Our assembly lines lift heavy castings and gearboxes with overhead hoists, which swing and keep two people busy. We want a pneumatic, pillar-mounted load manipulator that one person guides by hand and that we can move between stations.

1. Rated load 250 kg, counting everything the operator holds as well as gripper and work. At least 180 kg of it must be left for gripper and work, which hang by a lifting eye.
2. It serves the full circle round the pillar, with no limit on turns, from 1.2 m to 2.5 m from the pillar's centre at every height.
3. Vertical travel at least 1.5 m, with the lifting point coming down to 0.8 m above the floor. Lifting speed up to 20 m/min.
4. Everything stays under crane beams at 4.2 m.
5. It stands free on a level concrete floor without tipping, on no more than 1.65 m square. Some units will later stay in one place for good.
6. A fork truck moves it: forks 120 x 50 mm, 750 mm between centres, 2.2 t at most.
7. The weight is balanced by itself, whether the machine is empty or loaded. The operator can walk round the load through at least 280°. The handles take a push of 400 N.
8. Supply is compressed air at 6 to 8 bar through a G1/2 connection. There is no electricity at the stations.
9. If the supply fails, the load stays up and gripped. A burst hose must not drop the arm. A hanging load can't be released by mistake. Left alone, the arm stays where it was parked, also with the air off.
10. Forty a year. Cost matters as for any mid-priced machine.
11. We are a steel fabrication and machine shop. There is no money for patterns or dies, and no machine here can face the ends of a welded part 2 m long.

## Design

I start with what pulls the machine over. At full reach the rated load gives 250 × 9.81 × 2.825 = 6.9 kN m about the pillar. By my mass estimates the arm adds about 5.6, so I design for 12.5 kN m in any direction. The other load cases are a 400 N push at the handles and the loss of air at any moment.

**Reach without a leaning load**

A single boom on the pillar serves one circle only. A trolley on a boom would serve a band, but needs a separate hoist. I choose a lifting arm with a forearm that folds sideways. The elbow is 1,825 mm from the pillar's axis and the forearm is 1,000 mm long. The elbow's axis must stay vertical, or the forearm runs downhill by itself, so the lifting arm is a parallelogram: a box arm above and a round link 185 mm below it, both 1,490 mm between pins. The load's height then depends on the lift alone, wherever the forearm points. Swinging the arm 33.6° up and down gives 2 × 1,490 × sin 33.6° = 1,650 mm.

With the load out, the link is in compression. About 4 kN m at the elbow, over 185 × cos 33.6° = 154 mm, makes 26 kN. A 48.3 × 6 mm tube of that length buckles at about 170 kN. M30 × 2 studs at its ends set the elbow plumb: half a turn is 1 mm in 185, or 0.3°.

The arm is 160 × 160 × 10 mm tube. The cylinder's 19 kN acts 355 mm below its axis and puts in 6.8 kN m. Over 256 cm³ that is about 27 N/mm² of bending.

**One pressure for every load**

The lift cylinder lies under the arm, 405 mm below the arm's pin. At full load it must give about 7,750 N m with the arm level, which is 19.1 kN. A 200 mm bore would need 6.1 bar, more than the lowest supply. A 250 mm bore needs 3.9. Pin to pin it works between 881 and 1,329 mm, so 448 of its 460 mm stroke is used.

A hand-set pressure for each load would be simpler, but then every pick-up needs an adjustment. Instead the hook hangs from a pneumatic weighing cell that gives 1 bar for 1,330 N. The tool frame takes 45 kg of the rating, which leaves 205 kg on the hook: 2,011 N, or 1.5 bar. A regulator adds this to the 2.4 bar of the empty arm, and a booster copies the sum to the cylinder. A sealed limiter stops it at 4.3 bar.

Full speed moves the piston at 333 / 1,490 × 405 = 91 mm/s. That is 267 l/min swept, or some 1,400 normal litres a minute at 4.3 bar. I ask for a supply of 1,700 and use a booster rated 4,000.

**Keeping it on its feet**

A plate 1,200 mm square and 60 thick weighs 680 kg. With 975 kg of machine and load above it and feet 572 mm from the centre, it rights only 9.3 kN m, and the machine falls over. At 1,480 mm square it would right 14.0, but a 400 N push down on the handles would leave only 0.3 kN m in hand. So the plate is 1,640 mm square and weighs 1,270 kg, the feet stand 792 mm out, and it rights 17.4 kN m. Hollow M20 levelling screws let M10 anchors through where a unit stays for good. Fork loops on top, 148 × 68 mm inside, take the truck's forks.

The pillar is a 220 mm tube with a 25 mm wall, chosen for stiffness. Under 12.5 kN m its top leans 0.09°; a 10 mm wall would double that. A crossed roller slewing ring carries the head. Tilting and weight load its worst rollers like an even 4 × 12.5 / 0.224 + 7 = 230 kN, against a static rating of 520.

**Joints**

Six fixed 40 mm pins of 42CrMo4 carry sealed roller bearings. The arm's pin in the head is loaded most. With the arm straight, link reaction, cylinder thrust and weight add up to nearly 50 kN, and with 34 mm from bearing to cheek it bends at about 130 N/mm². With the forearm out sideways, 3.1 kN m of twist over the 124 mm between the bearings adds 25 kN to one of them, and the pin sees about 160 with the arm level and some 200 at its lowest. The elbow turns on two taper roller bearings 260 mm apart, which share the 3.1 kN m of the weights as 12 kN each. The end swivel is built alike but smaller. The hook hangs on its axis, so walking the handles round never carries the work past the rated reach.

Each swivel has a disc brake put on by springs and released by air. At a friction of 0.4 the elbow holds 2 × 0.4 × 3,700 × 0.126 = 370 N m, the end swivel 340 and the slew 275.

**Made from plate, tube and bar**

At forty a year with no patterns, the large welded parts are S355 plate and tube, and the base is S235 plate. Welding pulls parts out of line, so the pin holes are bored in line through the finished head, arm and elbow carrier. Small 9 mm holes in the cheeks and brackets hold them for this. The welded pillar fits no machine, so the ring's seat is ground by a flange grinder clamped to the plate inside its top. Hubs and shafts are turned, and so are two of the three brake discs; the elbow's has a stop tab and is laser cut. Bearings, seals, cylinders, valves, hook and buffers are bought.

**Air through four moving joints**

Air enters the pillar wall, rises through a hollow post and passes a rotary union, so the slew has no end. A 16 mm bundle runs inside the arm, down the elbow's shaft through a 45 mm bore, along the forearm and in a loop to the tool.

A piloted valve sits in the cylinder's own port and shuts both ways when its signal goes. If the hose to it bursts, a throttle in the valve slows the sinking, but alone it would do so only until the supply sags under 5 bar or the operator presses stop. So the valve also shuts by itself when its hose falls under 1 bar; the empty arm needs 2.4. The gripper feeds from a reservoir behind a non-return valve, through a valve that stays as last set. Release works only while the hook bears under 15 kg of work. One button could still let go of lighter work while it hangs, so release takes two, pressed together, one on each side of the panel. A stop button, or a supply under 5 bar, blocks the cylinder and puts on all brakes.

**Building and reaching it**

Base and pillar come first. The head is lowered on with its slewing ring and screwed from below. Cylinder, link, arm and elbow carrier are pinned on in turn. The forearm, with its end swivel already on, goes up into the carrier by its shaft and gets its lock nut; then the elbow's and end swivel's brakes, tool and hoses follow. A 100 mm hand hole near the pillar's top reaches the air fittings and the ring's inner screws.

**Check against the brief**

1. Load: met, 250 kg rated, 205 kg on the hook.
2. Area: met. Reach is 2,825 mm level and 2,576 at both ends of the lift; folded, the hook comes in to 1,081 mm or less. Fully folded and raised, the forearm clears the cylinder's bracket by only about 11 mm, to be checked on the first machine. Some 7 mm of squeeze in the elbow's buffer uses that up, so its squeeze under a 400 N push must be worked out first. If it is more, the stops must move in: 1.2 m needs only 143° of the elbow's 150° to each side.
3. Travel: met, 1,650 mm, with the hook down to 706 mm. The tool frame is then 124 mm off the floor. Speed: to be tested.
4. Height: met. Steel reaches 3.67 m, the hose loop about 3.8.
5. Footprint: met, 1,640 mm. Tipping: met at rest on a level floor; hard stops with the full load are to be tested. The free base tips at about 450 kg on the hook, 2.2 times its load, and the limiter stalls a level arm at 260. A 400 N push down on the handles leaves 3.7 kN m in hand.
6. Truck: forks and weight met, under 2,140 kg. That is only 60 short of the limit, so the first machine must be weighed. The far loops begin 1,210 mm in from the plate's edge and end at 1,330. The brief gives no fork length, so it must be asked for: forks that miss the far loops would let the machine tip, and for short ones the loops must move inward.
7. Balance: automatic, but not exact. The cylinder's lever and the load's don't shrink alike, so with the bracket's pin 380 mm below the arm's axis, the fully loaded arm would sink with about 170 N at the bottom and rise with 110 N at the top, before friction. The pin sits at 355 mm, which by the same levers leaves 65 N at most; whether friction holds that, and the feel, are to be tested. Walking round: met, 320° between the stops. With the hook at 0.8 m the tool frame passes 63 mm over the fork loops and spares feet below; 75 mm longer, it would hit them. Near the pillar the loops are in its way only in the last 31 mm of the travel, with the hook under 737 mm. Handles: strong enough, with 77 N/mm² in the aluminium bar, which yields at about 240, and 18 in the S355 post; the grip of the tool's clamp is to be tested.
8. Air only, G1/2: met at the shut-off valve. The free end of the supply hose still needs the plant's own coupling.
9. Supply failure: valves hold arm and grip; how slowly the arm sinks on its trapped air, and how long the grip lasts, are to be tested. The manual allows only grippers that their load keeps shut without air. Burst hose: the arm sinks throttled until the valve shuts by itself, to be tested. Release: met. Work over 15 kg blocks it; lighter work can be let go while it hangs, but only with both buttons. They are 136 mm apart, so one spread hand can still press them, though not by mistake. Parking: the swivels are held against drift, but these are parking brakes. At full reach some 75 N at the handles turns the slew. For the truck, pins must lock slew and elbow: missed. Trapped air leaks, so two split sleeves of 70 x 9 mm aluminium tube come with each machine, 150 and 300 mm long. Where the air is to stay off, they are clipped round the bare piston rod and the arm is lowered onto them. Singly or together they prop the hook at about 1.0, 1.6 or 2.1 m, and at full load bear 16 N/mm² on the rod's nut. Left at another height without air, the arm sinks in time: missed. That takes a lock that grips the piston rod anywhere against some 19 kN, unless three heights are enough for the buyer, who has yet to be asked.
10. Cost: not costed. Prices of the bought parts and the shop's hours must be added up before release.
11. Shop limits: met, with no patterns or dies and the pillar ground in place.

**Not yet drawn**

The model below still lacks the two loose sleeves for the piston rod, which are cut from tube to the sizes above, and the truck pins for slew and elbow. Its release waits for the pins, and for the rod's lock or the buyer's answer on it, and these have to be worked out:
- the force on each pin when the truck brakes and turns
- a hole for the slew's pin, and a place on the elbow carrier that a pin from the forearm can reach
- the squeeze of the elbow's buffer under a 400 N push, and with it the place of the elbow's stops
- the cost

design.py (build123d, millimetres) builds the pieces and their assembly, and ends with product, the parts list, where each made piece names the folder of its shop programs. Its other words: bodies: what moves as one, the first standing still; joins: how the copies of a body hold; joints: a tree, each at 0 in the pose drawn; after: joints that move first; holds_by: the pair that keeps a setting, or hand, or load; stops: copies that meet at the end of a range; loops: pins that close a linkage; cables: drawn only; order: each copy with the way it comes from, and how far; show: about six seconds of the product at work; carries: the load of its use; yearly: how many are made in a year; spec: the ratings, loads, sizes and flows of such a product; drives: what moves each axis; tools: tool points with their payload. Part 1 of 4:

FILE: design.py
"""Pillar-mounted pneumatic load manipulator, 250 kg: slew, parallelogram lift, elbow and end swivel."""

from math import acos, asin, atan2, cos, degrees, hypot, pi, radians, sin, sqrt

from build123d import *


# ---- Threads: pitch and clearance hole; G threads are ISO 228 pipe threads
G18, G12 = 9.73, 20.96
PITCH = {4: 0.7, 5: 0.8, 6: 1, 8: 1.25, 10: 1.5, 12: 1.75, 16: 2, 20: 2.5, 22: 1.5, 30: 2, 42: 2, 60: 2, 90: 2, G18: 0.907, G12: 1.814}
CLEAR = {4: 4.5, 5: 5.5, 6: 6.6, 8: 9, 10: 11, 12: 13.5, 16: 17.5}
NUT_COLLAR = 3.6  # of an ISO 7040 M12 lock nut

# ---- Bearing fits, on the diameter: P7 in the housings; g6 under the cones, since the load turns with the shafts
HOUSING_GRIP, CONE_PLAY = 0.05, 0.02

# ---- The maker's figures
PAYLOAD, PILLAR_H, ARM_REACH, FOREARM_L, TRAVEL = 250, 2000, 1825, 1000, 1650
ELBOW_SWING, WRIST_SWING, LIFT_SPEED = 300, 320, 20000 / 60
HIGHEST_BAR, LIMIT_BAR = 8, 4.3  # of the supply, and in the lift cylinder
TOOL_FRAME_KG = 45  # it counts toward the payload

# ---- Pose
SLEW, LIFT, ELBOW, WRIST = 76.5, -22, 11, 155.5

# ---- Base and pillar
FLOOR_GAP, BASE_W, BASE_T, LEVEL_SPAN, LEVEL_SCREW_L = 5, 1640, 60, 1584, 80
ANCHOR_BORE = 11
LOOP_W, LOOP_H, LOOP_WALL, LOOP_L, LOOP_GRID = 160, 80, 6, 120, (750, 900)
LOOP_PLATE, LOOP_PLATE_T, LOOP_SCREWS = (240, 130), 10, (200, 80)
PILLAR_D = 220
PILLAR_WALL, PILLAR_SEAT = 25, 4  # the thick wall keeps the elbow plumb under load
WELD_BORE = 194  # foot and flange leave 12 mm of the tube's ends bare for their inner fillets
HAND_HOLE_D, HAND_HOLE_Z, HAND_PLUG_Y, HAND_PLUG_H, HAND_PLUG_GRIP = 100, 1860, 86, 11, 0.08  # on the pillar's far side
FOOT_D, FOOT_T, FOOT_BOLTS, FOOT_SINK_D, FOOT_SINK, FOOT_DOWEL = 290, 22, (131, 16), 20, 12.5, 8
FOOT_DOWELS = (FOOT_BOLTS[0], 2, 180 / FOOT_BOLTS[1])
FLANGE_T, FLANGE_PILOT = 20, 2
INLET_Z, FILTER_Z = 1695, 1452
FILTER_PLATE, FILTER_PLATE_T, FILTER_PLATE_SCREWS = (140, 64), 15, 110
SADDLE_W, SADDLE_DEPTH = 36, 2
FILTER_W, FILTER_SCREWS, SHUT_OFF_L, SHUT_OFF_H = 64, 50, 34, 42
BASE_TOP = FLOOR_GAP + BASE_T
PILLAR_TOP = BASE_TOP + PILLAR_H
TUBE_Z = BASE_TOP + FOOT_T - PILLAR_SEAT
TUBE_L = PILLAR_TOP - FLANGE_T + PILLAR_SEAT - TUBE_Z

# ---- Slewing ring 110 x 300 x 40, and the fixed post inside it
RING_D, RING_BORE, RING_SPLIT, RING_H, RING_STEP, RING_SINK, RING_RACE = 300, 110, 224, 35, 5, 17, 11
RING_OUTER_BOLTS, RING_INNER_BOLTS = (135, 12), (75, 12, 15)
TABLE_T, TABLE_PILOT, TABLE_BORE = 15, 110, 98
POST_BORE, POST_THREAD_L, POST_PLATE_T, KEY_NOTCH_W = 19.5, 18, 12, 26
POST_PILOT, POST_FLANGE_T, POST_BOLTS, POST_NECK, SLEW_DISC_BOLTS = 50, 12, (38, 4, 45), 32, (23, 12, 15)
UNION_H, UNION_SCREWS, STAY_LEG, STAY_T, STAY_L, STAY_SCREW_Z, MOUNT_D, MOUNT_H = 70, 30, 50, 5, 50, 35, 12.5, 10
POST_Z = TUBE_Z + TUBE_L - 6
TABLE_Z = PILLAR_TOP + RING_STEP + RING_H
HEAD_Z = TABLE_Z + TABLE_T

# ---- Head: x runs out along the arm
HEAD_FLOOR_T, HEAD_REAR, HEAD_TOP = 24.5, -118, 2816
CHEEK_T, CHEEK_GAP, TOOLING_HOLE = 15, 176, 9
CHEEK_BEVEL = 6.5  # at 45 degrees on both faces of the foot, ISO 9692-1; the weld fills it
PIVOT_X, ARM_Z, LINK_DROP, CYLINDER_DROP = 120, 2745, 185, 405
WEB_X, WEB_T, WEB_Z = -22, 12, (2272, 2730)
TANK_D, TANK_WALL, TANK_L, TANK_Z, TANK_END_T = 150, 5, 45, 2640, 6
BOOSTER_Z, BOOSTER_DEPTH, BOOSTER_SCREWS, BOOSTER_INLET, EXTENSION_L = 2420, 62, (64, 64), -28, 40
TANK_PORTS, PILOT_PORT = [(-38, TANK_Z), (-22, TANK_Z - 40)], (-54, 2545)  # through the web
MANIFOLD_Z, MANIFOLD_DEPTH, MANIFOLD_SCREWS = 2325, 30, 140
CHEEK_Z = HEAD_Z + HEAD_FLOOR_T
CHEEK_OUT = CHEEK_GAP / 2 + CHEEK_T
LINK_Z, CYLINDER_Z = ARM_Z - LINK_DROP, ARM_Z - CYLINDER_DROP

# ---- The six pivots: a pin, two roller bearings 40 x 68 x 38 and a hub each
PIN_D, PIN_PLAY, PIN_CAP_D, PIN_CAP_T, PIN_SINK_D, PIN_LEAD_IN = 40, 0.02, 50, 8, 22.4, 1
HUB_D, HUB_BORE, HUB_GAP = 86, 60, 3
ROLLER_D, ROLLER_W, ROLLER_STEP = 68, 38, 0.5  # NNF 5008: the outer ring is 37 wide
SPACER_T, FORK_PLAY = 7, 0.2
HUB_SOCKET_D, HUB_SOCKET_X, HUB_FLAT_X = 40, 33, 40
HUB_SEAT_D = ROLLER_D - HOUSING_GRIP

# ---- Lifting arm and parallel link
ELBOW_X = 215
ARM_L = ARM_REACH - PIVOT_X - ELBOW_X
ARM_W, ARM_WALL, ARM_END, ARM_HOSE_X, HOSE_HOLE = 160, 10, 55, 1380, 45
BRACKET_T, ROD_PIN, BRACKET_LOBE_R, BRACKET_BOLT = 12, (1105, -355), 38, (1035, -15)
BRIDGE_X, BRIDGE_T, BUFFER_D, BUFFER_H, BUFFER_Y, BUFFER_Z = 1130, 25, 40, 20, 54, -155
LINK_D, LINK_WALL, LINK_THREAD, LINK_NUT_X, LINK_NUT_H = 48.3, 6, 30, 72, 15
INSERT_L, INSERT_PILOT, INSERT_THREAD_L, STUD_THREAD = 72, 15, 50, (66, 128)
COLLAR_W, COLLAR_H, COLLAR_T, COLLAR_SLIT, COLLAR_BOLTS = 144, 35, 25, 2, (35, 59)
LIFT_UP = degrees(asin(TRAVEL / 2 / ARM_L))
LIFT_DOWN = -LIFT_UP
INSERT_X = LINK_NUT_X + LINK_NUT_H
LINK_TUBE_X = INSERT_X + INSERT_L
LINK_TUBE_L = ARM_L - 2 * LINK_TUBE_X
# The link slides past the arm as it lifts; each collar meets its two buffers at one end of the travel. They brake
# the last 5 to 7 mm of the stroke; the cylinder's covers are the hard stops, and take its full thrust.
COLLAR_X = (BRIDGE_X - BRIDGE_T / 2 - BUFFER_H - COLLAR_T + LINK_DROP * sin(radians(LIFT_DOWN)),
            BRIDGE_X + BRIDGE_T / 2 + BUFFER_H + LINK_DROP * sin(radians(LIFT_UP)))

# ---- Lift cylinder: x runs from its rear pin
BORE, STROKE, ROD_D, ROD_THREAD, PISTON_T = 250, 460, 50, 42, 45
COVER_W, COVER_T, COVER_CORNER, TIE_SPAN, SWIVEL_T = 264, 35, 22, 200, 20
SHUT_LENGTH, SOCKET_FLOOR, ROD_SLEEVE_X, ROD_THREAD_X, ROD_NUT_H = 876, 62, 125, (70, 145), 16
CHECK_PILOT_Z = 47
COVER_X = HUB_FLAT_X + SWIVEL_T
BARREL_X = (COVER_X + COVER_T, COVER_X + COVER_T + STROKE + PISTON_T)
PISTON_X = BARREL_X[0] - SHUT_LENGTH
PISTON_SEALS_X = (PISTON_X + 6, PISTON_X + PISTON_T - 16)

# ---- Brakes: springs put them on, air takes them off. A caliper's origin is its pad's centre on top of the disc
DISC_T, SLEW_DISC_D, ELBOW_DISC_D, WRIST_DISC_D, PAD_INSET = 10, 170, 284, 264, 16
CALIPER_W, CALIPER_BACK, CALIPER_Z, THROAT_X, THROAT_GAP = 75, 50, (-32, 28), 20, 4
BACK_BOLTS, GUIDE, GUIDE_SEAT_D, GUIDE_PLAY, FLOAT = (36, 36), (10, 20, 8, 13), 22, 0.2, 3  # ISO 7379: shoulder, its length, thread, its length
SLEW_CALIPER_W, SLEW_CALIPER_BACK, SLEW_GUIDES, SLEW_GUIDE = 132, 46, [(32, -52), (32, 52)], (16, 70, 12, 18)
PAD_D, PAD_T, PAD_SINK_D, PAD_SINK, PAD_LIFT = 30, 12, 13, 9, 0.6
SMALL_WASHER = 6.4, 12, 1.6  # ISO 7089 M6
BRAKE_BORE, BRAKE_SCREWS, BRAKE_FOOT = 63, 56.5, 40
BRAKE_H, BRAKE_FORCE, SLEW_BRAKE_H, SLEW_BRAKE_FORCE = 92, 3700, 112, 5000  # three stages, and four
HANGER, TONGUE_Z, TONGUE_W, TONGUE_T, WRIST_PAD_T = (20, 70), 150, 100, 25, 15
SLEW_BRAKE_AT, ELBOW_BRAKE_AT, WRIST_BRAKE_AT = 180, 24, 40
SLEW_DISC_Z = CHEEK_Z + FLOAT - CALIPER_Z[0]
STAY_Z = SLEW_DISC_Z + UNION_H + MOUNT_H

# ---- Swing stops. Elbow: a tab on the disc meets a long buffer on either side of a lug. End swivel: a sleeved post meets a hollow in the caliper
STOP_LUG, ELBOW_BUFFER_H, TAB_ROOT_W = (40, 80), 40, 48
ELBOW_BUFFER_R = ELBOW_DISC_D / 2 - PAD_INSET + CALIPER_BACK + STOP_LUG[0] / 2
STOP_D, STOP_POST_D, STOP_H, STOP_HEAD, STOP_LIP, HOLLOW_R, HOLLOW_DEPTH, HOLLOW_X = 30, 20, 22, 2, 1, 25, 11.5, -3
STOP_Y = (CALIPER_W + STOP_D) / 2 - HOLLOW_DEPTH
HOLLOW_Y = CALIPER_W / 2 - HOLLOW_DEPTH + HOLLOW_R
WRIST_STOP_R = STOP_Y / sin(radians(180 - WRIST_SWING / 2))

# ---- Elbow and forearm: z counts from the top of the elbow disc. Bearings: bore, outside, width, cup width
ELBOW_DROP, ELBOW_Z, ELBOW_D, BAND_D, BAND_Z = 375, (38, 368), 174, 190, (126, 270)
ELBOW_LOWER, ELBOW_LOWER_Z, ELBOW_UPPER, ELBOW_UPPER_Z = (100, 150, 32, 24), 52, (90, 140, 32, 24), 344
ELBOW_SEAL, CAP_SEAL, ELBOW_NUT = (120, 160, 12), (70, 90, 10), (90, 120, 22)
ELBOW_CORE, ELBOW_CAP_T, ELBOW_CAP_BOLTS = 130, 22, (78.5, 4, 45)
ELBOW_FLANGE_D, ELBOW_FLANGE_T, ELBOW_PILOT, ELBOW_BOLTS, ELBOW_PAD_T = 165, 20, 80, (71, 8, 22.5), 30
ELBOW_WAIST = 100, 36  # room for a spanner on the flange's bolts: diameter and top
STIFFENER_T, RELAY_X, RELAY_W, RELAY_H, RELAY_SCREWS, RELAY_PORTS = 20, 122, 26, 140, 46, ((35, 16), (128, 4))
FOREARM_W, FOREARM_H, FOREARM_WALL, FOREARM_ENDS, FOREARM_HOSE_X, END_PLATE_T = 120, 100, 10, (100, 65), 850, 8
BUMPER_X, BUMPER_Y, BUMPER_LUG_T = 10, -88, 12
FOREARM_Z = -DISC_T - ELBOW_PAD_T - FOREARM_H / 2
BUMPER_Z = FOREARM_Z + 22

# ---- End swivel: z counts from the top of its disc
WRIST_Z, WRIST_FLANGE_D, WRIST_FLANGE_T, WRIST_PILOT, WRIST_BOLTS = (23, TONGUE_Z), 182, 12, 105, (80, 6, 20)
WRIST_LOWER, WRIST_LOWER_Z, WRIST_UPPER, WRIST_UPPER_Z = (65, 100, 23, 17.5), 34, (60, 95, 23, 17.5), 145
WRIST_SEAL, WRIST_NUT, WRIST_CORE, WRIST_BORE = (80, 110, 10), (60, 80, 17), 88, 30
TOOL_FLANGE_D, TOOL_FLANGE_T, WRIST_SHAFT_FLANGE_T, TOOL_PILOT, TOOL_BOLTS = 146, 20, 18, 70, (61, 8, 22.5)
COLUMN_W, COLUMN_WALL, COLUMN_L = 80, 8, 207
WRIST_DROP = TONGUE_Z + WRIST_PAD_T + FOREARM_H / 2 - FOREARM_Z
COLUMN_Z = -DISC_T - TOOL_FLANGE_T - COLUMN_L

# ---- Tool frame: x runs from the end swivel's axis toward the operator
CLAMP, CLAMP_T, CLAMP_BOLTS = (120, 150), 15, (84, 96)
TOOL_TUBE, TOOL_WALL, CROSSBAR_Z, TOOL_POST_X, TOOL_POST_END = (80, 60), 5, -125, 740, -1112
BRACE_REACH, BRACE_W, BRACE_T = 225, 32, 6
FRAME_X, FRAME_Z, FRAME_L, FRAME_BAR, FRAME_T = 870, -1092, 604, (36, 432), 12
HANDLE_D, HANDLE_SPAN, LOAD_PLATE_SPAN, LOAD_PLATE_W, JAW_HOLES_Z = 20, 396, 260, 136, (250, 395)
JAW_HOLES_X, RIVET_NUT_D, RIVET_NUT_FLANGE = -8, 13, 1.5
BUNDLE_X, OUTLET_X, CLIP_SCREW = 335, 270, (750, -507)
DROPS, SHEATH_D = [(217, 11), (193, -11)], 12  # the sheaths from the valve box to the head and to the buttons
CROSSBAR_X = COLUMN_W / 2 + CLAMP_T
POST_FACE = TOOL_POST_X + TOOL_TUBE[1] / 2

# ---- Valve box and control box
SHEET_T, BEND_R, BOX_POST_AF = 2, 2, 10
VALVE_BOX, VALVE_BOX_X, VALVE_LID, VALVE_BOX_H, VALVE_PLATE_T = (335, 144, 116), 117, (340, 149, 60), 168, 5
VALVE_POSTS, REGULATOR_X, REGULATOR_SCREWS = [(x, y) for x in (75, 268) for y in (-54, 54)], 255, 58
LOGIC_X, LOGIC_SCREWS, LOGIC_H, REGULATOR_PORTS_Z = (70, 102, 134, 166), 44, 36, 84
SENSING, GRIPPER, SET_DOWN, LIMITER = range(4)
LOGIC_PORTS = dict(zip(("in", "out", "first", "second"), ((x, y) for y in (-7, 7) for x in (-5.5, 5.5))))
REGULATOR_D, REGULATOR_PORTS, CELL_PORTS = 44, {"in": 50, "out": -50, "signal": 0}, {"in": -30, "out": 30}
CELL_D, CELL_FLANGE, CELL_FLANGE_T = 88, (70, 134), 10
CELL_NOSE_D, CELL_L, HOOK_D, HOOK_R, HOOK_NECK, HOOK_NECK_R, HOOK_THREAD_L, HOOK_TURN = 44, 213, 16, 24, 4, 16, 24, -30
HOOK_EYE_Z = HOOK_NECK + sqrt((HOOK_NECK_R + HOOK_R) ** 2 - HOOK_NECK_R ** 2)
BOX_BOLTS = [(x * TOOL_BOLTS[0] * sin(radians(TOOL_BOLTS[2])), y * TOOL_BOLTS[0] * cos(radians(TOOL_BOLTS[2]))) for x in (-1, 1) for y in (-1, 1)]
CONTROL_BOX, CONTROL_Z, CONTROL_POSTS, CONTROL_SCREWS, CONTROL_HOLE = (176, 190, 92), -985, (146, 160), (130, 40), 32
BUTTONS, BUTTON_THREAD, BUTTON_HOLE, STOP_BUTTON = [(-58, 0), (3, -68), (3, 68), (52, -45), (52, 45)], 22, 22.5, (36, 70)  # grip, the two for release, park and brake
BUSH_CLEAR, GLAND_CLEAR = CONTROL_HOLE + 0.6, 21.5
VALVE_BOX_Z = COLUMN_Z - TOOL_FLANGE_T
VALVE_FLOOR = SHEET_T + VALVE_PLATE_T
VALVE_POST_L = VALVE_BOX_H - VALVE_FLOOR - SHEET_T
CONTROL_POST_L = CONTROL_BOX[2] - SHEET_T + 0.5

ON_FLOOR, UNDER = (Align.CENTER, Align.CENTER, Align.MIN), (Align.CENTER, Align.CENTER, Align.MAX)


# ---------------------------------------------------------------- Sketches and features
def half_section(*corners):
    """The section that is revolved about Z: (radius, z), with a chamfer as third size."""
    points = []
    for before, corner, after in zip(corners[-1:] + corners, corners, corners[1:] + corners[:1]):
        here = Vector(corner[:2])
        points += [here + (Vector(other[:2]) - here).normalized() * corner[2] for other in (before, after)] if corner[2:] else [here]
    with BuildSketch(Plane.XZ) as sketch:
        with BuildLine():
            Polyline(*points, close=True)
        make_face()
    return sketch.sketch


def outline(*corners):
    """A plate's outline: (x, y), with the corner's radius as third size."""
    with BuildSketch() as sketch:
        with BuildLine():
            Polyline(*[corner[:2] for corner in corners], close=True)
        make_face()
        for corner in corners:
            if corner[2:]:
                fillet(sketch.vertices().sort_by_distance((*corner[:2], 0))[0], corner[2])
    return sketch.sketch


def lobe(before, centre, radius, after):
    """The rounded corner between two others that is concentric with a pin; the outline runs anticlockwise."""
    normals = [atan2(p[1] - centre[1], p[0] - centre[0]) + side * acos(radius / hypot(p[0] - centre[0], p[1] - centre[1]))
               for p, side in ((before, 1), (after, -1))]
    half = (normals[1] - normals[0]) % (2 * pi) / 2
    return centre[0] + radius / cos(half) * cos(normals[0] + half), centre[1] + radius / cos(half) * sin(normals[0] + half), radius


def box_section(width, height, wall, plane=Plane.XY):
    """A hollow section after EN 10219: the outside corner radius is twice the wall."""
    with BuildSketch(plane) as sketch:
        RectangleRounded(width, height, 2 * wall)
        RectangleRounded(width - 2 * wall, height - 2 * wall, wall, mode=Mode.SUBTRACT)
    return sketch.sketch


def tapped(d, depth=None):
    """Tapped holes at the active locations; a blind one is drilled three pitches deeper."""
    Hole(d / 2, depth)
    if depth:
        Hole(round(d - PITCH[d], 1) / 2, depth + 3 * PITCH[d])


def hexagon(across_flats, height, plane=Plane.XY):
    with BuildSketch(plane) as sketch:
        RegularPolygon(across_flats / 2, 6, major_radius=False)
    return Solid.extrude(sketch.sketch.face(), plane.z_dir * height)


def grid(span_x, span_y):
    return [(x * span_x / 2, y * span_y / 2) for x in (-1, 1) for y in (-1, 1)]


def polar(radius, angle):
    return radius * cos(radians(angle)), radius * sin(radians(angle))


def ring(radius, count, start=0):
    return [polar(radius, start + 360 * i / count) for i in range(count)]


def at(points, z):
    return [Pos(x, y, z) for x, y in points]


def brake_place(disc_d, angle=0):
    return Rot(0, 0, angle) * Pos(disc_d / 2 - PAD_INSET, 0, 0)


def tongue_length(disc_d, hanger=HANGER):
    """From the axis to a weld's width beyond the caliper's hanger."""
    return disc_d / 2 - PAD_INSET + CALIPER_BACK + hanger[0] + 8


# ---------------------------------------------------------------- Base and pillar
def make_base_plate():
    with BuildPart() as plate:
        with BuildSketch():
            RectangleRounded(BASE_W, BASE_W, 6)
        extrude(amount=BASE_T)
        with Locations((0, 0, BASE_T)):
            with Locations(*grid(LEVEL_SPAN, LEVEL_SPAN)):
                tapped(20)
            with Locations(*grid(*LOOP_GRID)), Locations(*grid(*LOOP_SCREWS)):
                tapped(10, 19)
            with Locations(*ring(*FOOT_BOLTS)):
                tapped(12, 20)
            with Locations(*ring(*FOOT_DOWELS)):
                Hole(FOOT_DOWEL / 2, 13)
    return plate.part


def make_loop_plate():
    with BuildPart() as plate:
        with BuildSketch():
            RectangleRounded(*LOOP_PLATE, 8)
        extrude(amount=LOOP_PLATE_T)
        with Locations(*grid(*LOOP_SCREWS)):
            Hole(CLEAR[10] / 2)
    return plate.part


def make_fork_loop():
    with BuildPart() as loop:
        extrude(box_section(LOOP_W, LOOP_H, LOOP_WALL), amount=LOOP_L)
    return loop.part


def make_pillar_foot():
    seat, bore = PILLAR_D / 2 + 0.25, WELD_BORE / 2
    with BuildPart() as foot:
        revolve(half_section((bore, 0, 1), (FOOT_D / 2, 0, 1), (FOOT_D / 2, FOOT_T, 1.5), (seat, FOOT_T, 1),
                             (seat, FOOT_T - PILLAR_SEAT), (bore, FOOT_T - PILLAR_SEAT)), Axis.Z)
        with Locations(*at(ring(*FOOT_BOLTS), FOOT_T)):
            CounterBoreHole(CLEAR[12] / 2, FOOT_SINK_D / 2, FOOT_SINK)
        with Locations(*ring(*FOOT_DOWELS)):
            Hole(FOOT_DOWEL / 2 + 0.1)
    return foot.part


def make_pillar_tube():
    """The hand hole gives a way to the air tube's two fittings and to the slewing ring's inner screws."""
    with BuildPart() as tube:
        Cylinder(PILLAR_D / 2, TUBE_L, align=ON_FLOOR)
        Hole(PILLAR_D / 2 - PILLAR_WALL)
        with Locations(Plane.XZ.offset(PILLAR_D / 2)), Locations((0, INLET_Z - TUBE_Z)):
            Hole(G12 / 2, 2 * PILLAR_WALL)
        with Locations(Plane.YZ.offset(-PILLAR_D / 2)), Locations((0, FILTER_Z - TUBE_Z)), GridLocations(0, FILTER_PLATE_SCREWS, 1, 2):
            Hole(8 / 2, 2 * PILLAR_WALL)
        with Locations(Plane.XZ.offset(-PILLAR_D / 2)), Locations((0, HAND_HOLE_Z - TUBE_Z)):
            Hole(HAND_HOLE_D / 2, 2 * PILLAR_WALL)
    return tube.part


def make_pillar_flange():
    seat, bore, pilot, top = PILLAR_D / 2 + 0.25, WELD_BORE / 2, RING_SPLIT / 2 - 0.05, FLANGE_T + FLANGE_PILOT
    with BuildPart() as flange:
        revolve(half_section((bore, PILLAR_SEAT), (seat, PILLAR_SEAT), (seat, 0, 1), (RING_D / 2, 0, 1), (RING_D / 2, FLANGE_T, 1),
                             (pilot, FLANGE_T), (pilot, top, 0.5), (bore, top, 1)), Axis.Z)
        with Locations(*ring(*RING_OUTER_BOLTS)):
            Hole(CLEAR[16] / 2)
    return flange.part


def make_post_plate():
    """Carries the centre post in the pillar's top. Slewing the head brings each inner ring screw over its notch, where a key reaches it"""
    r = PILLAR_D / 2 - PILLAR_WALL - 0.2
    with BuildPart() as plate:
        with BuildSketch():
            Circle(r)
            with Locations((0, RING_INNER_BOLTS[0] + KEY_NOTCH_W / 2)):
                SlotCenterToCenter(KEY_NOTCH_W, KEY_NOTCH_W, rotation=90, mode=Mode.SUBTRACT)
        extrude(amount=POST_PLATE_T)
        Hole(POST_PILOT / 2)
        with Locations(*ring(*POST_BOLTS)):
            tapped(8)
    return plate.part


def make_centre_post():
    """Carries the air, the rotary union and the slew brake's disc up into the head"""
    pilot, neck, stem, flange, below = POST_PILOT / 2 - 0.2, POST_NECK / 2 - 0.03, 30, 48, -6
    top = SLEW_DISC_Z - POST_Z
    with BuildPart() as post:
        revolve(half_section((0, below), (pilot, below, 1), (pilot, 0), (flange, 0, 0.5), (flange, POST_FLANGE_T, 1), (stem, POST_FLANGE_T),
                             (stem, top - DISC_T, 0.5), (neck, top - DISC_T), (neck, top, 1), (0, top)), Axis.Z)
        Hole(POST_BORE / 2)
        with Locations((0, 0, below), (0, 0, top)):
            Hole(G12 / 2, POST_THREAD_L)
        with Locations(*ring(*POST_BOLTS)):
            Hole(CLEAR[8] / 2)
        with Locations(*at(ring(*SLEW_DISC_BOLTS), top - DISC_T)):
            tapped(6, 13)
    return post.part


def make_filter_plate():
    """The edges of its groove sit on the pillar, so that it can't rock."""
    with BuildPart() as plate:
        with BuildSketch():
            RectangleRounded(*FILTER_PLATE, 5)
        extrude(amount=FILTER_PLATE_T)
        Box(FILTER_PLATE[0], SADDLE_W, SADDLE_DEPTH, align=ON_FLOOR, mode=Mode.SUBTRACT)
        with GridLocations(FILTER_PLATE_SCREWS, 0, 2, 1):
            Hole(CLEAR[8] / 2)
        with Locations(*grid(FILTER_SCREWS, FILTER_SCREWS)[::3]):
            tapped(5)
    return plate.part


# ---------------------------------------------------------------- Head
def make_turntable():
    lower, upper, bore, pilot_h = RING_BORE / 2 - 0.05, TABLE_PILOT / 2 - 0.2, TABLE_BORE / 2, 4
    with BuildPart() as table:
        revolve(half_section((bore, -pilot_h, 1), (lower, -pilot_h, 1), (lower, 0), (RING_D / 2, 0, 1), (RING_D / 2, TABLE_T, 1.5),
                             (upper, TABLE_T), (upper, TABLE_T + pilot_h, 1), (bore, TABLE_T + pilot_h, 1)), Axis.Z)
        with Locations(*ring(*RING_INNER_BOLTS)):
            Hole(CLEAR[16] / 2)
    return table.part


def make_head_floor():
    with BuildPart() as floor:
        extrude(outline((HEAD_REAR, -CHEEK_OUT, 2), (PIVOT_X, -CHEEK_OUT, 2), (PIVOT_X, CHEEK_OUT, 2), (HEAD_REAR, CHEEK_OUT, 2)), amount=HEAD_FLOOR_T)
        Hole(TABLE_PILOT / 2)
        with Locations(*ring(*RING_INNER_BOLTS)):
            tapped(16)
        with Locations(brake_place(SLEW_DISC_D, SLEW_BRAKE_AT)), Locations(*SLEW_GUIDES):
            tapped(SLEW_GUIDE[2])
    return floor.part


def pin_holes(centres, thickness):
    """Chamfered on the face from which the pins come."""
    with Locations(*at(centres, thickness)):
        CounterSinkHole(PIN_D / 2, PIN_D / 2 + PIN_LEAD_IN, counter_sink_angle=90)


def make_head_cheek():
    """Its front edge has a lobe at each pin, and falls back between them to let the cylinder's cover swing."""
    low, middle, high, crown = (68, 2240, 20), ((66, 2430, 20), (66, 2490, 20)), (72, 2645, 25), (92, HEAD_TOP, 30)
    pins = [(PIVOT_X, z) for z in (CYLINDER_Z, LINK_Z, ARM_Z)]
    with BuildPart() as cheek:
        extrude(outline((HEAD_REAR, CHEEK_Z), (PIVOT_X, CHEEK_Z), (PIVOT_X, CHEEK_Z + 15, 8), (low[0], 2190, 20), low,
                        lobe(low, pins[0], 35, middle[0]), *middle, lobe(middle[1], pins[1], 36, high), high,
                        lobe(high, pins[2], 45, crown), crown, (-54, HEAD_TOP, 35), (HEAD_REAR, 2470, 200)), amount=CHEEK_T)
        chamfer(cheek.edges().filter_by(Axis.X).group_by(Axis.Y)[0], CHEEK_BEVEL)
        pin_holes(pins, CHEEK_T)
        with Locations((-45, 2195), (-45, LINK_Z)):  # the lower one holds it for boring
            Hole(TOOLING_HOLE / 2)
    return cheek.part


def make_head_web():
    """Ties the cheeks, closes the reservoir and carries the valves"""
    with BuildPart() as web:
        with BuildSketch():
            with Locations((0, sum(WEB_Z) / 2)):
                Rectangle(CHEEK_GAP, WEB_Z[1] - WEB_Z[0])
        extrude(amount=WEB_T)
        with Locations((0, BOOSTER_Z)), Locations(*grid(*BOOSTER_SCREWS)):
            tapped(6)
        with Locations((0, MANIFOLD_Z)), GridLocations(MANIFOLD_SCREWS, 0, 2, 1):
            tapped(6)
        with Locations((0, STAY_Z + STAY_SCREW_Z)), GridLocations(UNION_SCREWS, 0, 2, 1):
            tapped(5)
        with Locations(*TANK_PORTS, PILOT_PORT):
            tapped(G18)
    return web.part


def make_reservoir_shell():
    """Holds the gripper's reserve of air; its port is the drain."""
    with BuildPart() as shell:
        Cylinder(TANK_D / 2, TANK_L, align=ON_FLOOR)
        Hole(TANK_D / 2 - TANK_WALL)
        with Locations(Plane.YZ.offset(-TANK_D / 2)), Locations((0, TANK_L / 2)):
            Hole(G18 / 2, 2 * TANK_WALL)
    return shell.part


def make_reservoir_end():
    with BuildPart() as end:
        Cylinder(TANK_D / 2 - TANK_WALL - 0.2, TANK_END_T, align=ON_FLOOR)
    return end.part


def make_union_stay():
    """Makes the union's housing turn with the head, through two rubber mounts that give with the run-out"""
    union = STAY_T - WEB_X
    with BuildPart() as stay:
        extrude(outline((0, 0), (STAY_LEG, 0), (STAY_LEG, STAY_T), (STAY_T, STAY_T), (STAY_T, STAY_LEG), (0, STAY_LEG)), amount=STAY_L / 2, both=True)
        with Locations(Plane.XZ), Locations((union, 0)):
            Hole(18 / 2)
            with GridLocations(0, UNION_SCREWS, 1, 2):
                Hole(CLEAR[5] / 2)
        with Locations(Plane.YZ), Locations((STAY_SCREW_Z, 0)), GridLocations(0, UNION_SCREWS, 1, 2):
            Hole(CLEAR[5] / 2)
    return stay.part


# ---------------------------------------------------------------- Pivots; each lies along Z, about its middle
def make_pivot_pin(length=2 * CHEEK_OUT):
    """A little shorter than its fork, so that the caps clamp cheeks, spacers, inner rings and sleeve together."""
    r, end = (PIN_D - PIN_PLAY) / 2, length / 2 - 0.5
    with BuildPart() as pin:
        revolve(half_section((0, -end), (r, -end, 1.5), (r, end, 1.5), (0, end)), Axis.Z)
        with Locations((0, 0, -end), (0, 0, end)):
            tapped(10, 22)
    return pin.part


def make_rod_pin():
    return make_pivot_pin(ARM_W + 2 * BRACKET_T)


def make_pin_cap():
    with BuildPart() as cap:
        revolve(half_section((0, 0), (PIN_CAP_D / 2, 0, 0.5), (PIN_CAP_D / 2, PIN_CAP_T, 2), (0, PIN_CAP_T)), Axis.Z)
        with Locations((0, 0, PIN_CAP_T)):
            CounterSinkHole(CLEAR[10] / 2, PIN_SINK_D / 2, counter_sink_angle=90)  # ISO 10642 M10
    return cap.part


def make_pivot_spacer():
    """Its nose bears on the inner ring. Its rim lies in the hub's mouth, which holds it in line while the hub enters its fork"""
    bore, nose, rim, face, out = PIN_D / 2 + 0.25, PIN_CAP_D / 2, HUB_SEAT_D / 2 - 0.3, HUB_BORE / 2, SPACER_T - HUB_GAP
    with BuildPart() as spacer:
        revolve(half_section((bore, 0, 0.5), (nose, 0), (nose, 0.5), (rim, 0.5, 0.5), (rim, out), (face, out), (face, SPACER_T, 1.5), (bore, SPACER_T, 1)), Axis.Z)
    return spacer.part


def seat_depth(gap):
    """From the middle of a fork to a bearing's inner ring. The caps draw the fork's play shut."""
    return (gap - FORK_PLAY) / 2 - SPACER_T - ROLLER_W


def make_pivot_sleeve(gap=CHEEK_GAP):
    """Its ends bear on the inner rings; its body nearly fills the hub's bore, so that it lies in the pin's way"""
    bore, nose, body, end = PIN_D / 2 + 0.25, PIN_CAP_D / 2, HUB_BORE / 2 - 0.5, seat_depth(gap)
    with BuildPart() as sleeve:
        revolve(half_section((bore, -end, 1), (nose, -end), (nose, 2 - end), (body, 2 - end, 1), (body, end - 2, 1), (nose, end - 2), (nose, end), (bore, end, 1)), Axis.Z)
    return sleeve.part


def make_rod_sleeve():
    return make_pivot_sleeve(ARM_W)


def make_arm_hub(gap=CHEEK_GAP):
    end, shoulder, seat = gap / 2 - HUB_GAP, seat_depth(gap) + ROLLER_STEP, HUB_SEAT_D / 2
    with BuildPart() as hub:
        revolve(half_section((HUB_BORE / 2, -shoulder), (seat, -shoulder), (seat, -end, 1), (HUB_D / 2, -end, 1),
                             (HUB_D / 2, end, 1), (seat, end, 1), (seat, shoulder), (HUB_BORE / 2, shoulder)), Axis.Z)
    return hub.part


def make_link_hub(gap=CHEEK_GAP):
    with BuildPart() as hub:
        add(make_arm_hub(gap))
        with Locations(Plane.YZ.offset(HUB_SOCKET_X)):
            Cylinder(HUB_SOCKET_D / 2, HUB_D / 2, align=ON_FLOOR, mode=Mode.SUBTRACT)
    return hub.part


def make_rod_hub():
    return make_link_hub(ARM_W)


def make_cylinder_hub():
    with BuildPart() as hub:
        add(make_arm_hub())
        split(bisect_by=Plane.YZ.offset(HUB_FLAT_X), keep=Keep.BOTTOM)
    return hub.part


# ---------------------------------------------------------------- Lifting arm, link and cylinder mounts
def make_arm_tube():
    with BuildPart() as tube:
        extrude(box_section(ARM_W, ARM_W, ARM_WALL, Plane.YZ.offset(-ARM_END)), amount=ARM_L + 2 * ARM_END)
        with Locations(Plane.XZ), Locations((0, 0), (ARM_L, 0)):
            Hole(HUB_D / 2 + 0.2)
        with Locations((ARM_HOSE_X, 0, ARM_W / 2)):
            Hole(HOSE_HOLE / 2, 2 * ARM_WALL)
    return tube.part


def make_bracket_plate():
    rear, front, top = (1005, -ARM_W / 2, 40), (1295, -ARM_W / 2, 40), 52
    with BuildPart() as plate:
        extrude(outline(rear, lobe(rear, ROD_PIN, BRACKET_LOBE_R, front), front, (front[0], top, 20), (rear[0], top, 20)), amount=BRACKET_T)
        pin_holes([ROD_PIN], BRACKET_T)
        with Locations(BRACKET_BOLT):
            tapped(8)
        with Locations((front[0] - 45, 0)):  # it holds the plate for boring
            Hole(TOOLING_HOLE / 2)
    return plate.part


def make_stop_bridge():
    """Stands between the bracket plates, astride the link."""
    half, top, bottom, slot = ARM_W / 2, -ARM_W / 2, -195, LINK_D / 2 + 4
    with BuildPart() as bridge:
        extrude(outline((-half, bottom), (-slot, bottom, 3), (-slot, top - 28, 20), (slot, top - 28, 20), (slot, bottom, 3),
                        (half, bottom), (half, top), (-half, top)), amount=BRIDGE_T)
        with Locations((-BUFFER_Y, BUFFER_Z), (BUFFER_Y, BUFFER_Z)):
            tapped(10)
    return bridge.part


def make_link_tube():
    with BuildPart() as tube:
        Cylinder(LINK_D / 2, LINK_TUBE_L, align=ON_FLOOR)
        Hole(LINK_D / 2 - LINK_WALL)
    return tube.part


def make_link_insert():
    r, pilot, end = 24, LINK_D / 2 - LINK_WALL - 0.2, INSERT_L + INSERT_PILOT
    with BuildPart() as insert:
        revolve(half_section((0, 0), (r, 0, 1), (r, INSERT_L, 2), (pilot, INSERT_L), (pilot, end, 1), (0, end)), Axis.Z)
        Hole((LINK_THREAD - PITCH[LINK_THREAD]) / 2)
        Hole(LINK_THREAD / 2, INSERT_THREAD_L)
    return insert.part


def make_link_stud():
    """Screwed in or out by half turns before its pin goes in, it sets the elbow's axis plumb to 0.15 degrees."""
    butt, r, (start, end) = HUB_SOCKET_D / 2 - 0.1, LINK_THREAD / 2, STUD_THREAD
    with BuildPart() as stud:
        revolve(half_section((0, HUB_SOCKET_X), (butt, HUB_SOCKET_X, 1), (butt, start - 5, 1), (r - 1.5, start - 5), (r - 1.5, start),
                             (r, start), (r, end, 1.5), (0, end)), Axis.Z)
    return stud.part


def make_stop_collar():
    """Slit on one side, and set so that it has squeezed its buffers 2 to 3 mm when the piston reaches its cover."""
    with BuildPart() as collar:
        with BuildSketch():
            RectangleRounded(COLLAR_W, 2 * COLLAR_H, 4)
            Rectangle(COLLAR_W, COLLAR_SLIT, align=(Align.MIN, Align.CENTER), mode=Mode.SUBTRACT)
        extrude(amount=COLLAR_T)
        Hole(LINK_D / 2)
        with Locations(Plane.XZ), Locations(*[(x, COLLAR_T / 2) for x in COLLAR_BOLTS]):
            Hole(CLEAR[12] / 2)
    return collar.part


def cover_outline(plane=Plane.XY):
    with BuildSketch(plane) as sketch:
        Rectangle(COVER_W, COVER_W)
        chamfer(sketch.vertices(), COVER_CORNER)
    return sketch.sketch


def make_swivel_plate():
    with BuildPart() as plate:
        extrude(cover_outline(), amount=SWIVEL_T)
        with Locations(*grid(TIE_SPAN, TIE_SPAN)):
            Hole(CLEAR[16] / 2)
    return plate.part


def make_rod_socket():
    butt, r, neck, floor = HUB_SOCKET_D / 2 - 0.1, 30, 54, SOCKET_FLOOR
    core, thread = (ROD_THREAD - PITCH[ROD_THREAD]) / 2, ROD_THREAD / 2  # M42 x 2
    with BuildPart() as socket:
        revolve(half_section((0, HUB_SOCKET_X), (butt, HUB_SOCKET_X, 1), (butt, neck), (r, neck, 3), (r, ROD_SLEEVE_X, 1), (thread, ROD_SLEEVE_X),
                             (thread, floor + 5), (core, floor + 5), (core, floor), (0, floor)), Axis.Z)
    return socket.part


# ---------------------------------------------------------------- Elbow and forearm
def cup_seat(bearing):
    return (bearing[1] - HOUSING_GRIP) / 2


def make_elbow_housing():
    (bottom, top), r, band = ELBOW_Z, ELBOW_D / 2, BAND_D / 2
    seal, lower, upper, core = ELBOW_SEAL[1] / 2, cup_seat(ELBOW_LOWER), cup_seat(ELBOW_UPPER), ELBOW_CORE / 2
    seal_z, lower_z, upper_z = bottom + ELBOW_SEAL[2], ELBOW_LOWER_Z + ELBOW_LOWER[2], ELBOW_UPPER_Z - ELBOW_UPPER[2]
    with BuildPart() as housing:
        revolve(half_section((seal, bottom, 1), (r, bottom, 1), (r, BAND_Z[0]), (band, BAND_Z[0], 1), (band, BAND_Z[1], 1), (r, BAND_Z[1]), (r, top, 1),
                             (upper, top, 1), (upper, upper_z), (core, upper_z), (core, lower_z), (lower, lower_z), (lower, seal_z, 1), (seal, seal_z)), Axis.Z)
        for face in (Plane.XZ, Plane.ZX):
            split(bisect_by=face.offset(CHEEK_GAP / 2), keep=Keep.BOTTOM)
        with Locations(*at(ring(*ELBOW_CAP_BOLTS), top)):
            tapped(6, 16)
    return housing.part


def make_elbow_cheek():
    upper, lower = (-ELBOW_X, ELBOW_DROP), (-ELBOW_X, ELBOW_DROP - LINK_DROP)
    crown, heel, waist = (-170, 442, 30), (-85, ELBOW_Z[0], 20), (-ELBOW_X - 28, ELBOW_DROP - LINK_DROP / 2, 200)
    with BuildPart() as cheek:
        extrude(outline(heel, (0, ELBOW_Z[0], 8), (0, 410, 20), (-40, crown[1], 20), crown, lobe(crown, upper, 42, waist), waist,
                        lobe(waist, lower, 44, heel)), amount=CHEEK_T)
        pin_holes([upper, lower], CHEEK_T)
        with Locations((-20, 90), (-20, ELBOW_DROP)):  # they hold it for boring
            Hole(TOOLING_HOLE / 2)
    return cheek.part


def make_elbow_stiffener():
    with BuildPart() as stiffener:
        extrude(outline((-178, 335, 8), (-178, 230, 8), (-62, 68, 8), (-40, 68, 8), (-40, 425, 8), (-85, 425, 8)), amount=STIFFENER_T)
    return stiffener.part


def make_brake_tongue():
    """Holds the stop lug and the brake's relay valve in front of the housing"""
    end, half = tongue_length(ELBOW_DISC_D, STOP_LUG), TONGUE_W / 2
    with BuildPart() as tongue:
        with BuildSketch():
            add(outline((0, -half), (end, -half, 8), (end, half, 8), (0, half)))
            Circle(BAND_D / 2, mode=Mode.SUBTRACT)
        extrude(amount=TONGUE_T)
        with Locations((RELAY_X, 0)), GridLocations(0, RELAY_SCREWS, 1, 2):
            tapped(5)
    return tongue.part


def make_elbow_cap():
    r, pilot, room, bore, seal = ELBOW_D / 2, cup_seat(ELBOW_UPPER) - 0.05, ELBOW_NUT[1] / 2 + 3, CAP_SEAL[0] / 2 + 2, CAP_SEAL[1] / 2
    with BuildPart() as cap:
        revolve(half_section((room, -4), (pilot, -4, 1), (pilot, 0), (r, 0, 0.5), (r, ELBOW_CAP_T, 1), (seal, ELBOW_CAP_T, 1), (seal, ELBOW_CAP_T - CAP_SEAL[2]),
                             (bore, ELBOW_CAP_T - CAP_SEAL[2]), (bore, 4), (room, 4)), Axis.Z)
        with Locations(*ring(*ELBOW_CAP_BOLTS)):
            Hole(CLEAR[6] / 2)
    return cap.part


def shaft_section(bore, pilot, flange, flange_t, land, lower, lower_z, upper, upper_z, nut, neck=(), waist=()):
    """A swivel shaft from its pilot up: flange, waist, seal land, two bearing seats, thread relief, thread and neck."""
    below, seat, slide, top = -DISC_T - 5, (lower[0] - CONE_PLAY) / 2, (upper[0] - CONE_PLAY) / 2, upper_z + nut[2] + 1
    middle = (lower[0] + upper[0]) / 4
    step, journal = lower_z + lower[2] + 3, upper_z - upper[2] - 3
    end = [(neck[0] / 2, top), (neck[0] / 2, neck[1], 1.5), (bore / 2, neck[1], 1.5)] if neck else [(bore / 2, top, 1)]
    root = [(waist[0] / 2, flange_t), (waist[0] / 2, waist[1]), (land / 2, waist[1])] if waist else [(land / 2, flange_t)]
    return half_section((bore / 2, below, 1.5), (pilot / 2 - 0.03, below, 1), (pilot / 2 - 0.03, 0), (flange / 2, 0, 0.5), (flange / 2, flange_t, 1),
                        *root, (land / 2, lower_z, 1), (seat, lower_z), (seat, step, 0.5), (middle, step), (middle, journal, 0.5), (slide, journal),
                        (slide, upper_z - 2), (nut[0] / 2 - 1.5, upper_z - 2), (nut[0] / 2 - 1.5, upper_z + 3), (nut[0] / 2, upper_z + 3), (nut[0] / 2, top, 1.5), *end)


def make_elbow_shaft():
    """Hollow for the hose bundle"""
    with BuildPart() as shaft:
        revolve(shaft_section(HOSE_HOLE, ELBOW_PILOT, ELBOW_FLANGE_D, ELBOW_FLANGE_T, ELBOW_SEAL[0], ELBOW_LOWER, ELBOW_LOWER_Z,
                              ELBOW_UPPER, ELBOW_UPPER_Z, ELBOW_NUT, (CAP_SEAL[0], ELBOW_Z[1] + ELBOW_CAP_T + 4), ELBOW_WAIST), Axis.Z)
        with Locations(*ring(*ELBOW_BOLTS)):
            Hole(CLEAR[12] / 2)
    return shaft.part


def socket_flange(diameter, thickness, pilot, bore):
    """A flange with a recess for a shaft's pilot; its joint face is z = 0."""
    return half_section((bore / 2, -thickness, 1), (diameter / 2, -thickness, 1), (diameter / 2, 0, 1), (pilot / 2, 0, 1), (pilot / 2, -6), (bore / 2, -6))


def make_elbow_pad():
    with BuildPart() as pad:
        revolve(socket_flange(ELBOW_FLANGE_D, ELBOW_PAD_T, ELBOW_PILOT, HOSE_HOLE), Axis.Z)
        with Locations(*ring(*ELBOW_BOLTS)):
            tapped(12)
    return pad.part


def make_forearm_tube():
    with BuildPart() as tube:
        extrude(box_section(FOREARM_W, FOREARM_H, FOREARM_WALL, Plane.YZ.offset(-FOREARM_ENDS[0])), amount=FOREARM_L + sum(FOREARM_ENDS))
        with Locations((0, 0, FOREARM_H / 2), (FOREARM_HOSE_X, 0, -FOREARM_H / 2)):
            Hole(HOSE_HOLE / 2, 2 * FOREARM_WALL)
    return tube.part


def make_forearm_heel():
    half, high, corner = 78, FOREARM_H / 2 + 2, 22
    with BuildPart() as plate:
        extrude(outline((-half + corner, -high, 4), (half - corner, -high, 4), (half, corner - high, 4), (half, high, 4), (-half, high, 4), (-half, corner - high, 4)), amount=END_PLATE_T)
    return plate.part


def make_forearm_end():
    with BuildPart() as plate:
        with BuildSketch():
            RectangleRounded(FOREARM_W - FOREARM_WALL, FOREARM_H - FOREARM_WALL, 1.5 * FOREARM_WALL)
        extrude(amount=END_PLATE_T)
    return plate.part


def make_bumper_lug():
    side, top, bottom = -FOREARM_W / 2, BUMPER_Z + 28, BUMPER_Z - 40
    with BuildPart() as lug:
        extrude(outline((side, bottom), (side, top), (BUMPER_Y - 24, top, 20), (BUMPER_Y - 24, BUMPER_Z - 18, 20)), amount=BUMPER_LUG_T)
        with Locations((BUMPER_Y, BUMPER_Z)):
            tapped(10)
    return lug.part


# ---------------------------------------------------------------- End swivel
def make_wrist_pad():
    with BuildPart() as pad:
        with BuildSketch():
            Circle(WRIST_FLANGE_D / 2 + 4)
            RectangleRounded(tongue_length(WRIST_DISC_D), TONGUE_W, 8, align=(Align.MIN, Align.CENTER))
        extrude(amount=WRIST_PAD_T)
        Hole(WRIST_PILOT / 2)
        with Locations(*ring(WRIST_BOLTS[0], WRIST_BOLTS[1], WRIST_BOLTS[2] - WRIST_BRAKE_AT)):
            tapped(10)
    return pad.part


def make_wrist_housing():
    (bottom, face), collar, collar_z, waist, pilot = WRIST_Z, 68, 53, 59, WRIST_PILOT / 2 - 0.2
    seal, lower, upper, core = WRIST_SEAL[1] / 2, cup_seat(WRIST_LOWER), cup_seat(WRIST_UPPER), WRIST_CORE / 2
    seal_z, lower_z, upper_z = bottom + WRIST_SEAL[2], WRIST_LOWER_Z + WRIST_LOWER[2], WRIST_UPPER_Z - WRIST_UPPER[2]
    with BuildPart() as housing:
        revolve(half_section((seal, bottom, 1), (collar, bottom, 1), (collar, collar_z), (waist, collar_z), (waist, face - WRIST_FLANGE_T),
                             (WRIST_FLANGE_D / 2, face - WRIST_FLANGE_T, 1), (WRIST_FLANGE_D / 2, face, 0.5), (pilot, face), (pilot, face + 5, 1), (upper, face + 5, 1),
                             (upper, upper_z), (core, upper_z), (core, lower_z), (lower, lower_z), (lower, seal_z, 1), (seal, seal_z)), Axis.Z)
        with Locations(*ring(*WRIST_BOLTS)):
            Hole(CLEAR[10] / 2)
    return housing.part


def make_wrist_shaft():
    with BuildPart() as shaft:
        revolve(shaft_section(WRIST_BORE, TOOL_PILOT, TOOL_FLANGE_D, WRIST_SHAFT_FLANGE_T, WRIST_SEAL[0], WRIST_LOWER, WRIST_LOWER_Z, WRIST_UPPER, WRIST_UPPER_Z, WRIST_NUT), Axis.Z)
        with Locations(*ring(*TOOL_BOLTS)):
            tapped(10)
    return shaft.part


def make_tool_flange():
    with BuildPart() as flange:
        revolve(socket_flange(TOOL_FLANGE_D, TOOL_FLANGE_T, TOOL_PILOT, WRIST_BORE), Axis.Z)
        with Locations(*ring(*TOOL_BOLTS)):
            Hole(CLEAR[10] / 2)
    return flange.part


def make_tool_column():
    with BuildPart() as column:
        extrude(box_section(COLUMN_W, COLUMN_W, COLUMN_WALL), amount=COLUMN_L)
    return column.part


# ---------------------------------------------------------------- Brakes
def brake_disc(diameter, bore, bolts, screw, stops=()):
    with BuildPart() as disc:
        revolve(half_section((bore / 2, -DISC_T, 0.5), (diameter / 2, -DISC_T, 0.5), (diameter / 2, 0, 0.5), (bore / 2, 0, 0.5)), Axis.Z)
        with Locations(*ring(*bolts)):
            Hole(CLEAR[screw] / 2)
        for stop in stops:
            with Locations(stop):
                Hole(CLEAR[12] / 2)
    return disc.part


def make_slew_disc():
    return brake_disc(SLEW_DISC_D, POST_NECK, SLEW_DISC_BOLTS, 6)


def make_elbow_disc():
    """Its tab is dovetailed, so that either flank meets its buffer squarely."""
    neck, tip = (Vector(ELBOW_BUFFER_R + x, STOP_LUG[1] / 2 + ELBOW_BUFFER_H).rotate(Axis.Z, ELBOW_SWING / 2 - 180) for x in (-24, 20))
    flank = [(ELBOW_DISC_D / 2 - 5, -TAB_ROOT_W / 2), (neck.X, neck.Y, 10), (tip.X, tip.Y, 4)]
    with BuildPart() as disc:
        with BuildSketch(Plane.XY.offset(-DISC_T)):
            Circle(ELBOW_DISC_D / 2)
            add(outline(*flank, *[(x, -y, *radius) for x, y, *radius in flank[::-1]]), rotation=ELBOW_BRAKE_AT + 180)
        extrude(amount=DISC_T)
        Hole(ELBOW_PILOT / 2 + 0.2)
        with Locations(*ring(*ELBOW_BOLTS)):
            Hole(CLEAR[12] / 2)
    return disc.part


def make_wrist_disc():
    return brake_disc(WRIST_DISC_D, TOOL_PILOT, TOOL_BOLTS, 10, [polar(WRIST_STOP_R, WRIST_BRAKE_AT)])

def caliper_body(width, back):
    """Its bore guides the moving pad and takes the braking force."""
    (bottom, top), nose, pocket = CALIPER_Z, -CALIPER_W / 2, -DISC_T - PAD_LIFT - PAD_T
    with BuildPart() as caliper:
        with BuildSketch(Plane.XZ):
            add(outline((nose, bottom), (back, bottom), (back, top), (nose, top), (nose, THROAT_GAP), (THROAT_X, THROAT_GAP),
                        (THROAT_X, -DISC_T - THROAT_GAP), (nose, -DISC_T - THROAT_GAP)))
        extrude(amount=width / 2, both=True)
        with Locations((0, 0, pocket)):
            Cylinder(PAD_D / 2, top - pocket, align=ON_FLOOR, mode=Mode.SUBTRACT)
        tapped(6)
        with Locations(*at(grid(BRAKE_SCREWS, BRAKE_SCREWS), top)):
            tapped(6, 13)
    return caliper.part


def make_caliper():
    """Floats on four shoulder screws in its back, so that both pads bite and their wear is taken up"""
    with BuildPart() as caliper:
        add(caliper_body(CALIPER_W, CALIPER_BACK))
        with Locations(Plane.YZ.offset(CALIPER_BACK)), Locations(*grid(*BACK_BOLTS)):
            tapped(GUIDE[2], GUIDE[3] + 3)
        with Locations((HOLLOW_X, -HOLLOW_Y), (HOLLOW_X, HOLLOW_Y)):
            Hole(HOLLOW_R)
    return caliper.part


def make_slew_caliper():
    """Floats on two shoulder screws that stand on the head's floor"""
    with BuildPart() as caliper:
        add(caliper_body(SLEW_CALIPER_W, SLEW_CALIPER_BACK))
        with Locations(*SLEW_GUIDES):
            Hole((SLEW_GUIDE[0] + GUIDE_PLAY) / 2)
    return caliper.part


def make_brake_pad():
    """Its rubbing face is z = 0"""
    r = PAD_D / 2 - 0.1
    with BuildPart() as pad:
        revolve(half_section((CLEAR[6] / 2, PAD_SINK), (PAD_SINK_D / 2, PAD_SINK), (PAD_SINK_D / 2, 0), (r, 0, 0.5), (r, PAD_T, 0.5), (CLEAR[6] / 2, PAD_T)), Axis.Z)
    return pad.part


def make_caliper_hanger(section=HANGER):
    """The caliper's shoulder screws slide in its slots; their heads stand clear of their seats."""
    seat, slot = GUIDE[1] - GUIDE_PLAY, GUIDE[0] + GUIDE_PLAY
    with BuildPart() as hanger:
        with Locations((CALIPER_BACK, 0, CALIPER_Z[0])):
            Box(*section, TONGUE_Z - CALIPER_Z[0], align=(Align.MIN, Align.CENTER, Align.MIN))
        with BuildSketch(Plane.YZ.offset(CALIPER_BACK)):
            with Locations(*grid(*BACK_BOLTS)):
                SlotOverall(GUIDE[0] + 2 * FLOAT, slot, rotation=90)
        extrude(amount=seat, mode=Mode.SUBTRACT)
        with Locations(Plane.YZ.offset(CALIPER_BACK + seat)), Locations(*grid(*BACK_BOLTS)):
            Cylinder(GUIDE_SEAT_D / 2, section[0], align=ON_FLOOR, mode=Mode.SUBTRACT)
    return hanger.part


def make_stop_lug():
    """Takes the elbow's two buffers on its sides, and guides its caliper"""
    with BuildPart() as lug:
        add(make_caliper_hanger(STOP_LUG))
        with Locations(Plane.XZ), Locations(*[(CALIPER_BACK + STOP_LUG[0] / 2, 0, side * STOP_LUG[1] / 2) for side in (-1, 1)]):
            tapped(10, 14)
    return lug.part


def make_stop_post():
    r, head, top = STOP_POST_D / 2, STOP_POST_D / 2 + STOP_LIP, STOP_H + STOP_HEAD
    with BuildPart() as post:
        revolve(half_section((0, 0), (r, 0, 0.5), (r, STOP_H), (head, STOP_H), (head, top, 0.5), (0, top)), Axis.Z)
        tapped(12)
    return post.part


# ---------------------------------------------------------------- Tool frame
def make_clamp_plate():
    """Its four screws lie close to the column, and are tightened to 35 N m."""
    with BuildPart() as plate:
        with BuildSketch():
            RectangleRounded(*CLAMP, 6)
        extrude(amount=CLAMP_T)
        with Locations(*grid(*CLAMP_BOLTS)):
            Hole(CLEAR[12] / 2)
    return plate.part


def make_crossbar():
    top = TOOL_TUBE[1] / 2
    with BuildPart() as bar:
        extrude(box_section(*TOOL_TUBE, TOOL_WALL, Plane.YZ.offset(CROSSBAR_X)), amount=TOOL_POST_X + TOOL_TUBE[1] - CROSSBAR_X)
        split(bisect_by=Plane((TOOL_POST_X, 0, 0), z_dir=(1, 0, -1)), keep=Keep.BOTTOM)
        with Locations((BUNDLE_X, 0, top), (OUTLET_X, 0, top), *at(DROPS, -top)):
            Hole(G12 / 2, 2 * TOOL_WALL)
    return bar.part


def make_tool_post():
    """Its origin is the middle of the mitre."""
    face = Plane.YZ.offset(TOOL_TUBE[1] / 2)
    with BuildPart() as post:
        extrude(box_section(*TOOL_TUBE[::-1], TOOL_WALL, Plane.XY.offset(TOOL_POST_END - CROSSBAR_Z)), amount=CROSSBAR_Z - TOOL_POST_END + TOOL_TUBE[1])
        split(bisect_by=Plane((0, 0, 0), z_dir=(-1, 0, 1)), keep=Keep.BOTTOM)
        with Locations(face), Locations((0, CONTROL_Z - CROSSBAR_Z)):
            Hole(CONTROL_HOLE / 2, 2 * TOOL_WALL)
            with Locations(*grid(*CONTROL_SCREWS[::-1])):
                Hole(5 / 2, 2 * TOOL_WALL)
        with Locations(Plane.XZ.offset(-TOOL_TUBE[0] / 2)), Locations((CLIP_SCREW[0] - TOOL_POST_X, CLIP_SCREW[1] - CROSSBAR_Z)):
            Hole(RIVET_NUT_D / 2, 2 * TOOL_WALL)
    return post.part


def make_corner_brace():
    """Lies at 45 degrees on the sides of crossbar and post; its origin is the middle of their mitre."""
    outer, inner, lap = -BRACE_REACH - BRACE_W * cos(radians(45)), -BRACE_REACH + BRACE_W * cos(radians(45)), 10
    with BuildPart() as brace:
        extrude(outline((outer - lap, lap, 2), (lap, outer - lap, 2), (lap, inner - lap, 2), (inner - lap, lap, 2)), amount=BRACE_T)
    return brace.part


def make_frame_bar():
    (width, length), neck, root = FRAME_BAR, TOOL_TUBE[0] / 2 - 2 * TOOL_WALL, POST_FACE - FRAME_X
    with BuildPart() as bar:
        extrude(outline((root, -neck), (-width / 2, -neck - 30, 10), (-width / 2, -length / 2, 8), (width / 2, -length / 2, 8),
                        (width / 2, length / 2, 8), (-width / 2, length / 2, 8), (-width / 2, neck + 30, 10), (root, neck)), amount=FRAME_T)
        with GridLocations(0, HANDLE_SPAN, 1, 2):
            Hole(CLEAR[8] / 2)
    return bar.part


def make_load_plate():
    """The two of them keep the work on the hook off the operator's hands; a guide that steadies it is bolted to them. They bear none of its weight."""
    front, corner = 10, 80
    back = front - LOAD_PLATE_W
    with BuildPart() as plate:
        extrude(outline((back + corner / 2, 0, 8), (front, 0), (front, FRAME_L), (back + corner, FRAME_L, 8), (back, FRAME_L - corner, 8), (back, corner / 2, 8)), amount=FRAME_T)
        with Locations(*[(JAW_HOLES_X, z) for z in JAW_HOLES_Z]):
            tapped(12)
    return plate.part


def make_handle():
    with BuildPart() as handle:
        Cylinder(HANDLE_D / 2, FRAME_L, align=ON_FLOOR)
        with Locations((0, 0, 0), (0, 0, FRAME_L)):
            tapped(8, 17)
    return handle.part
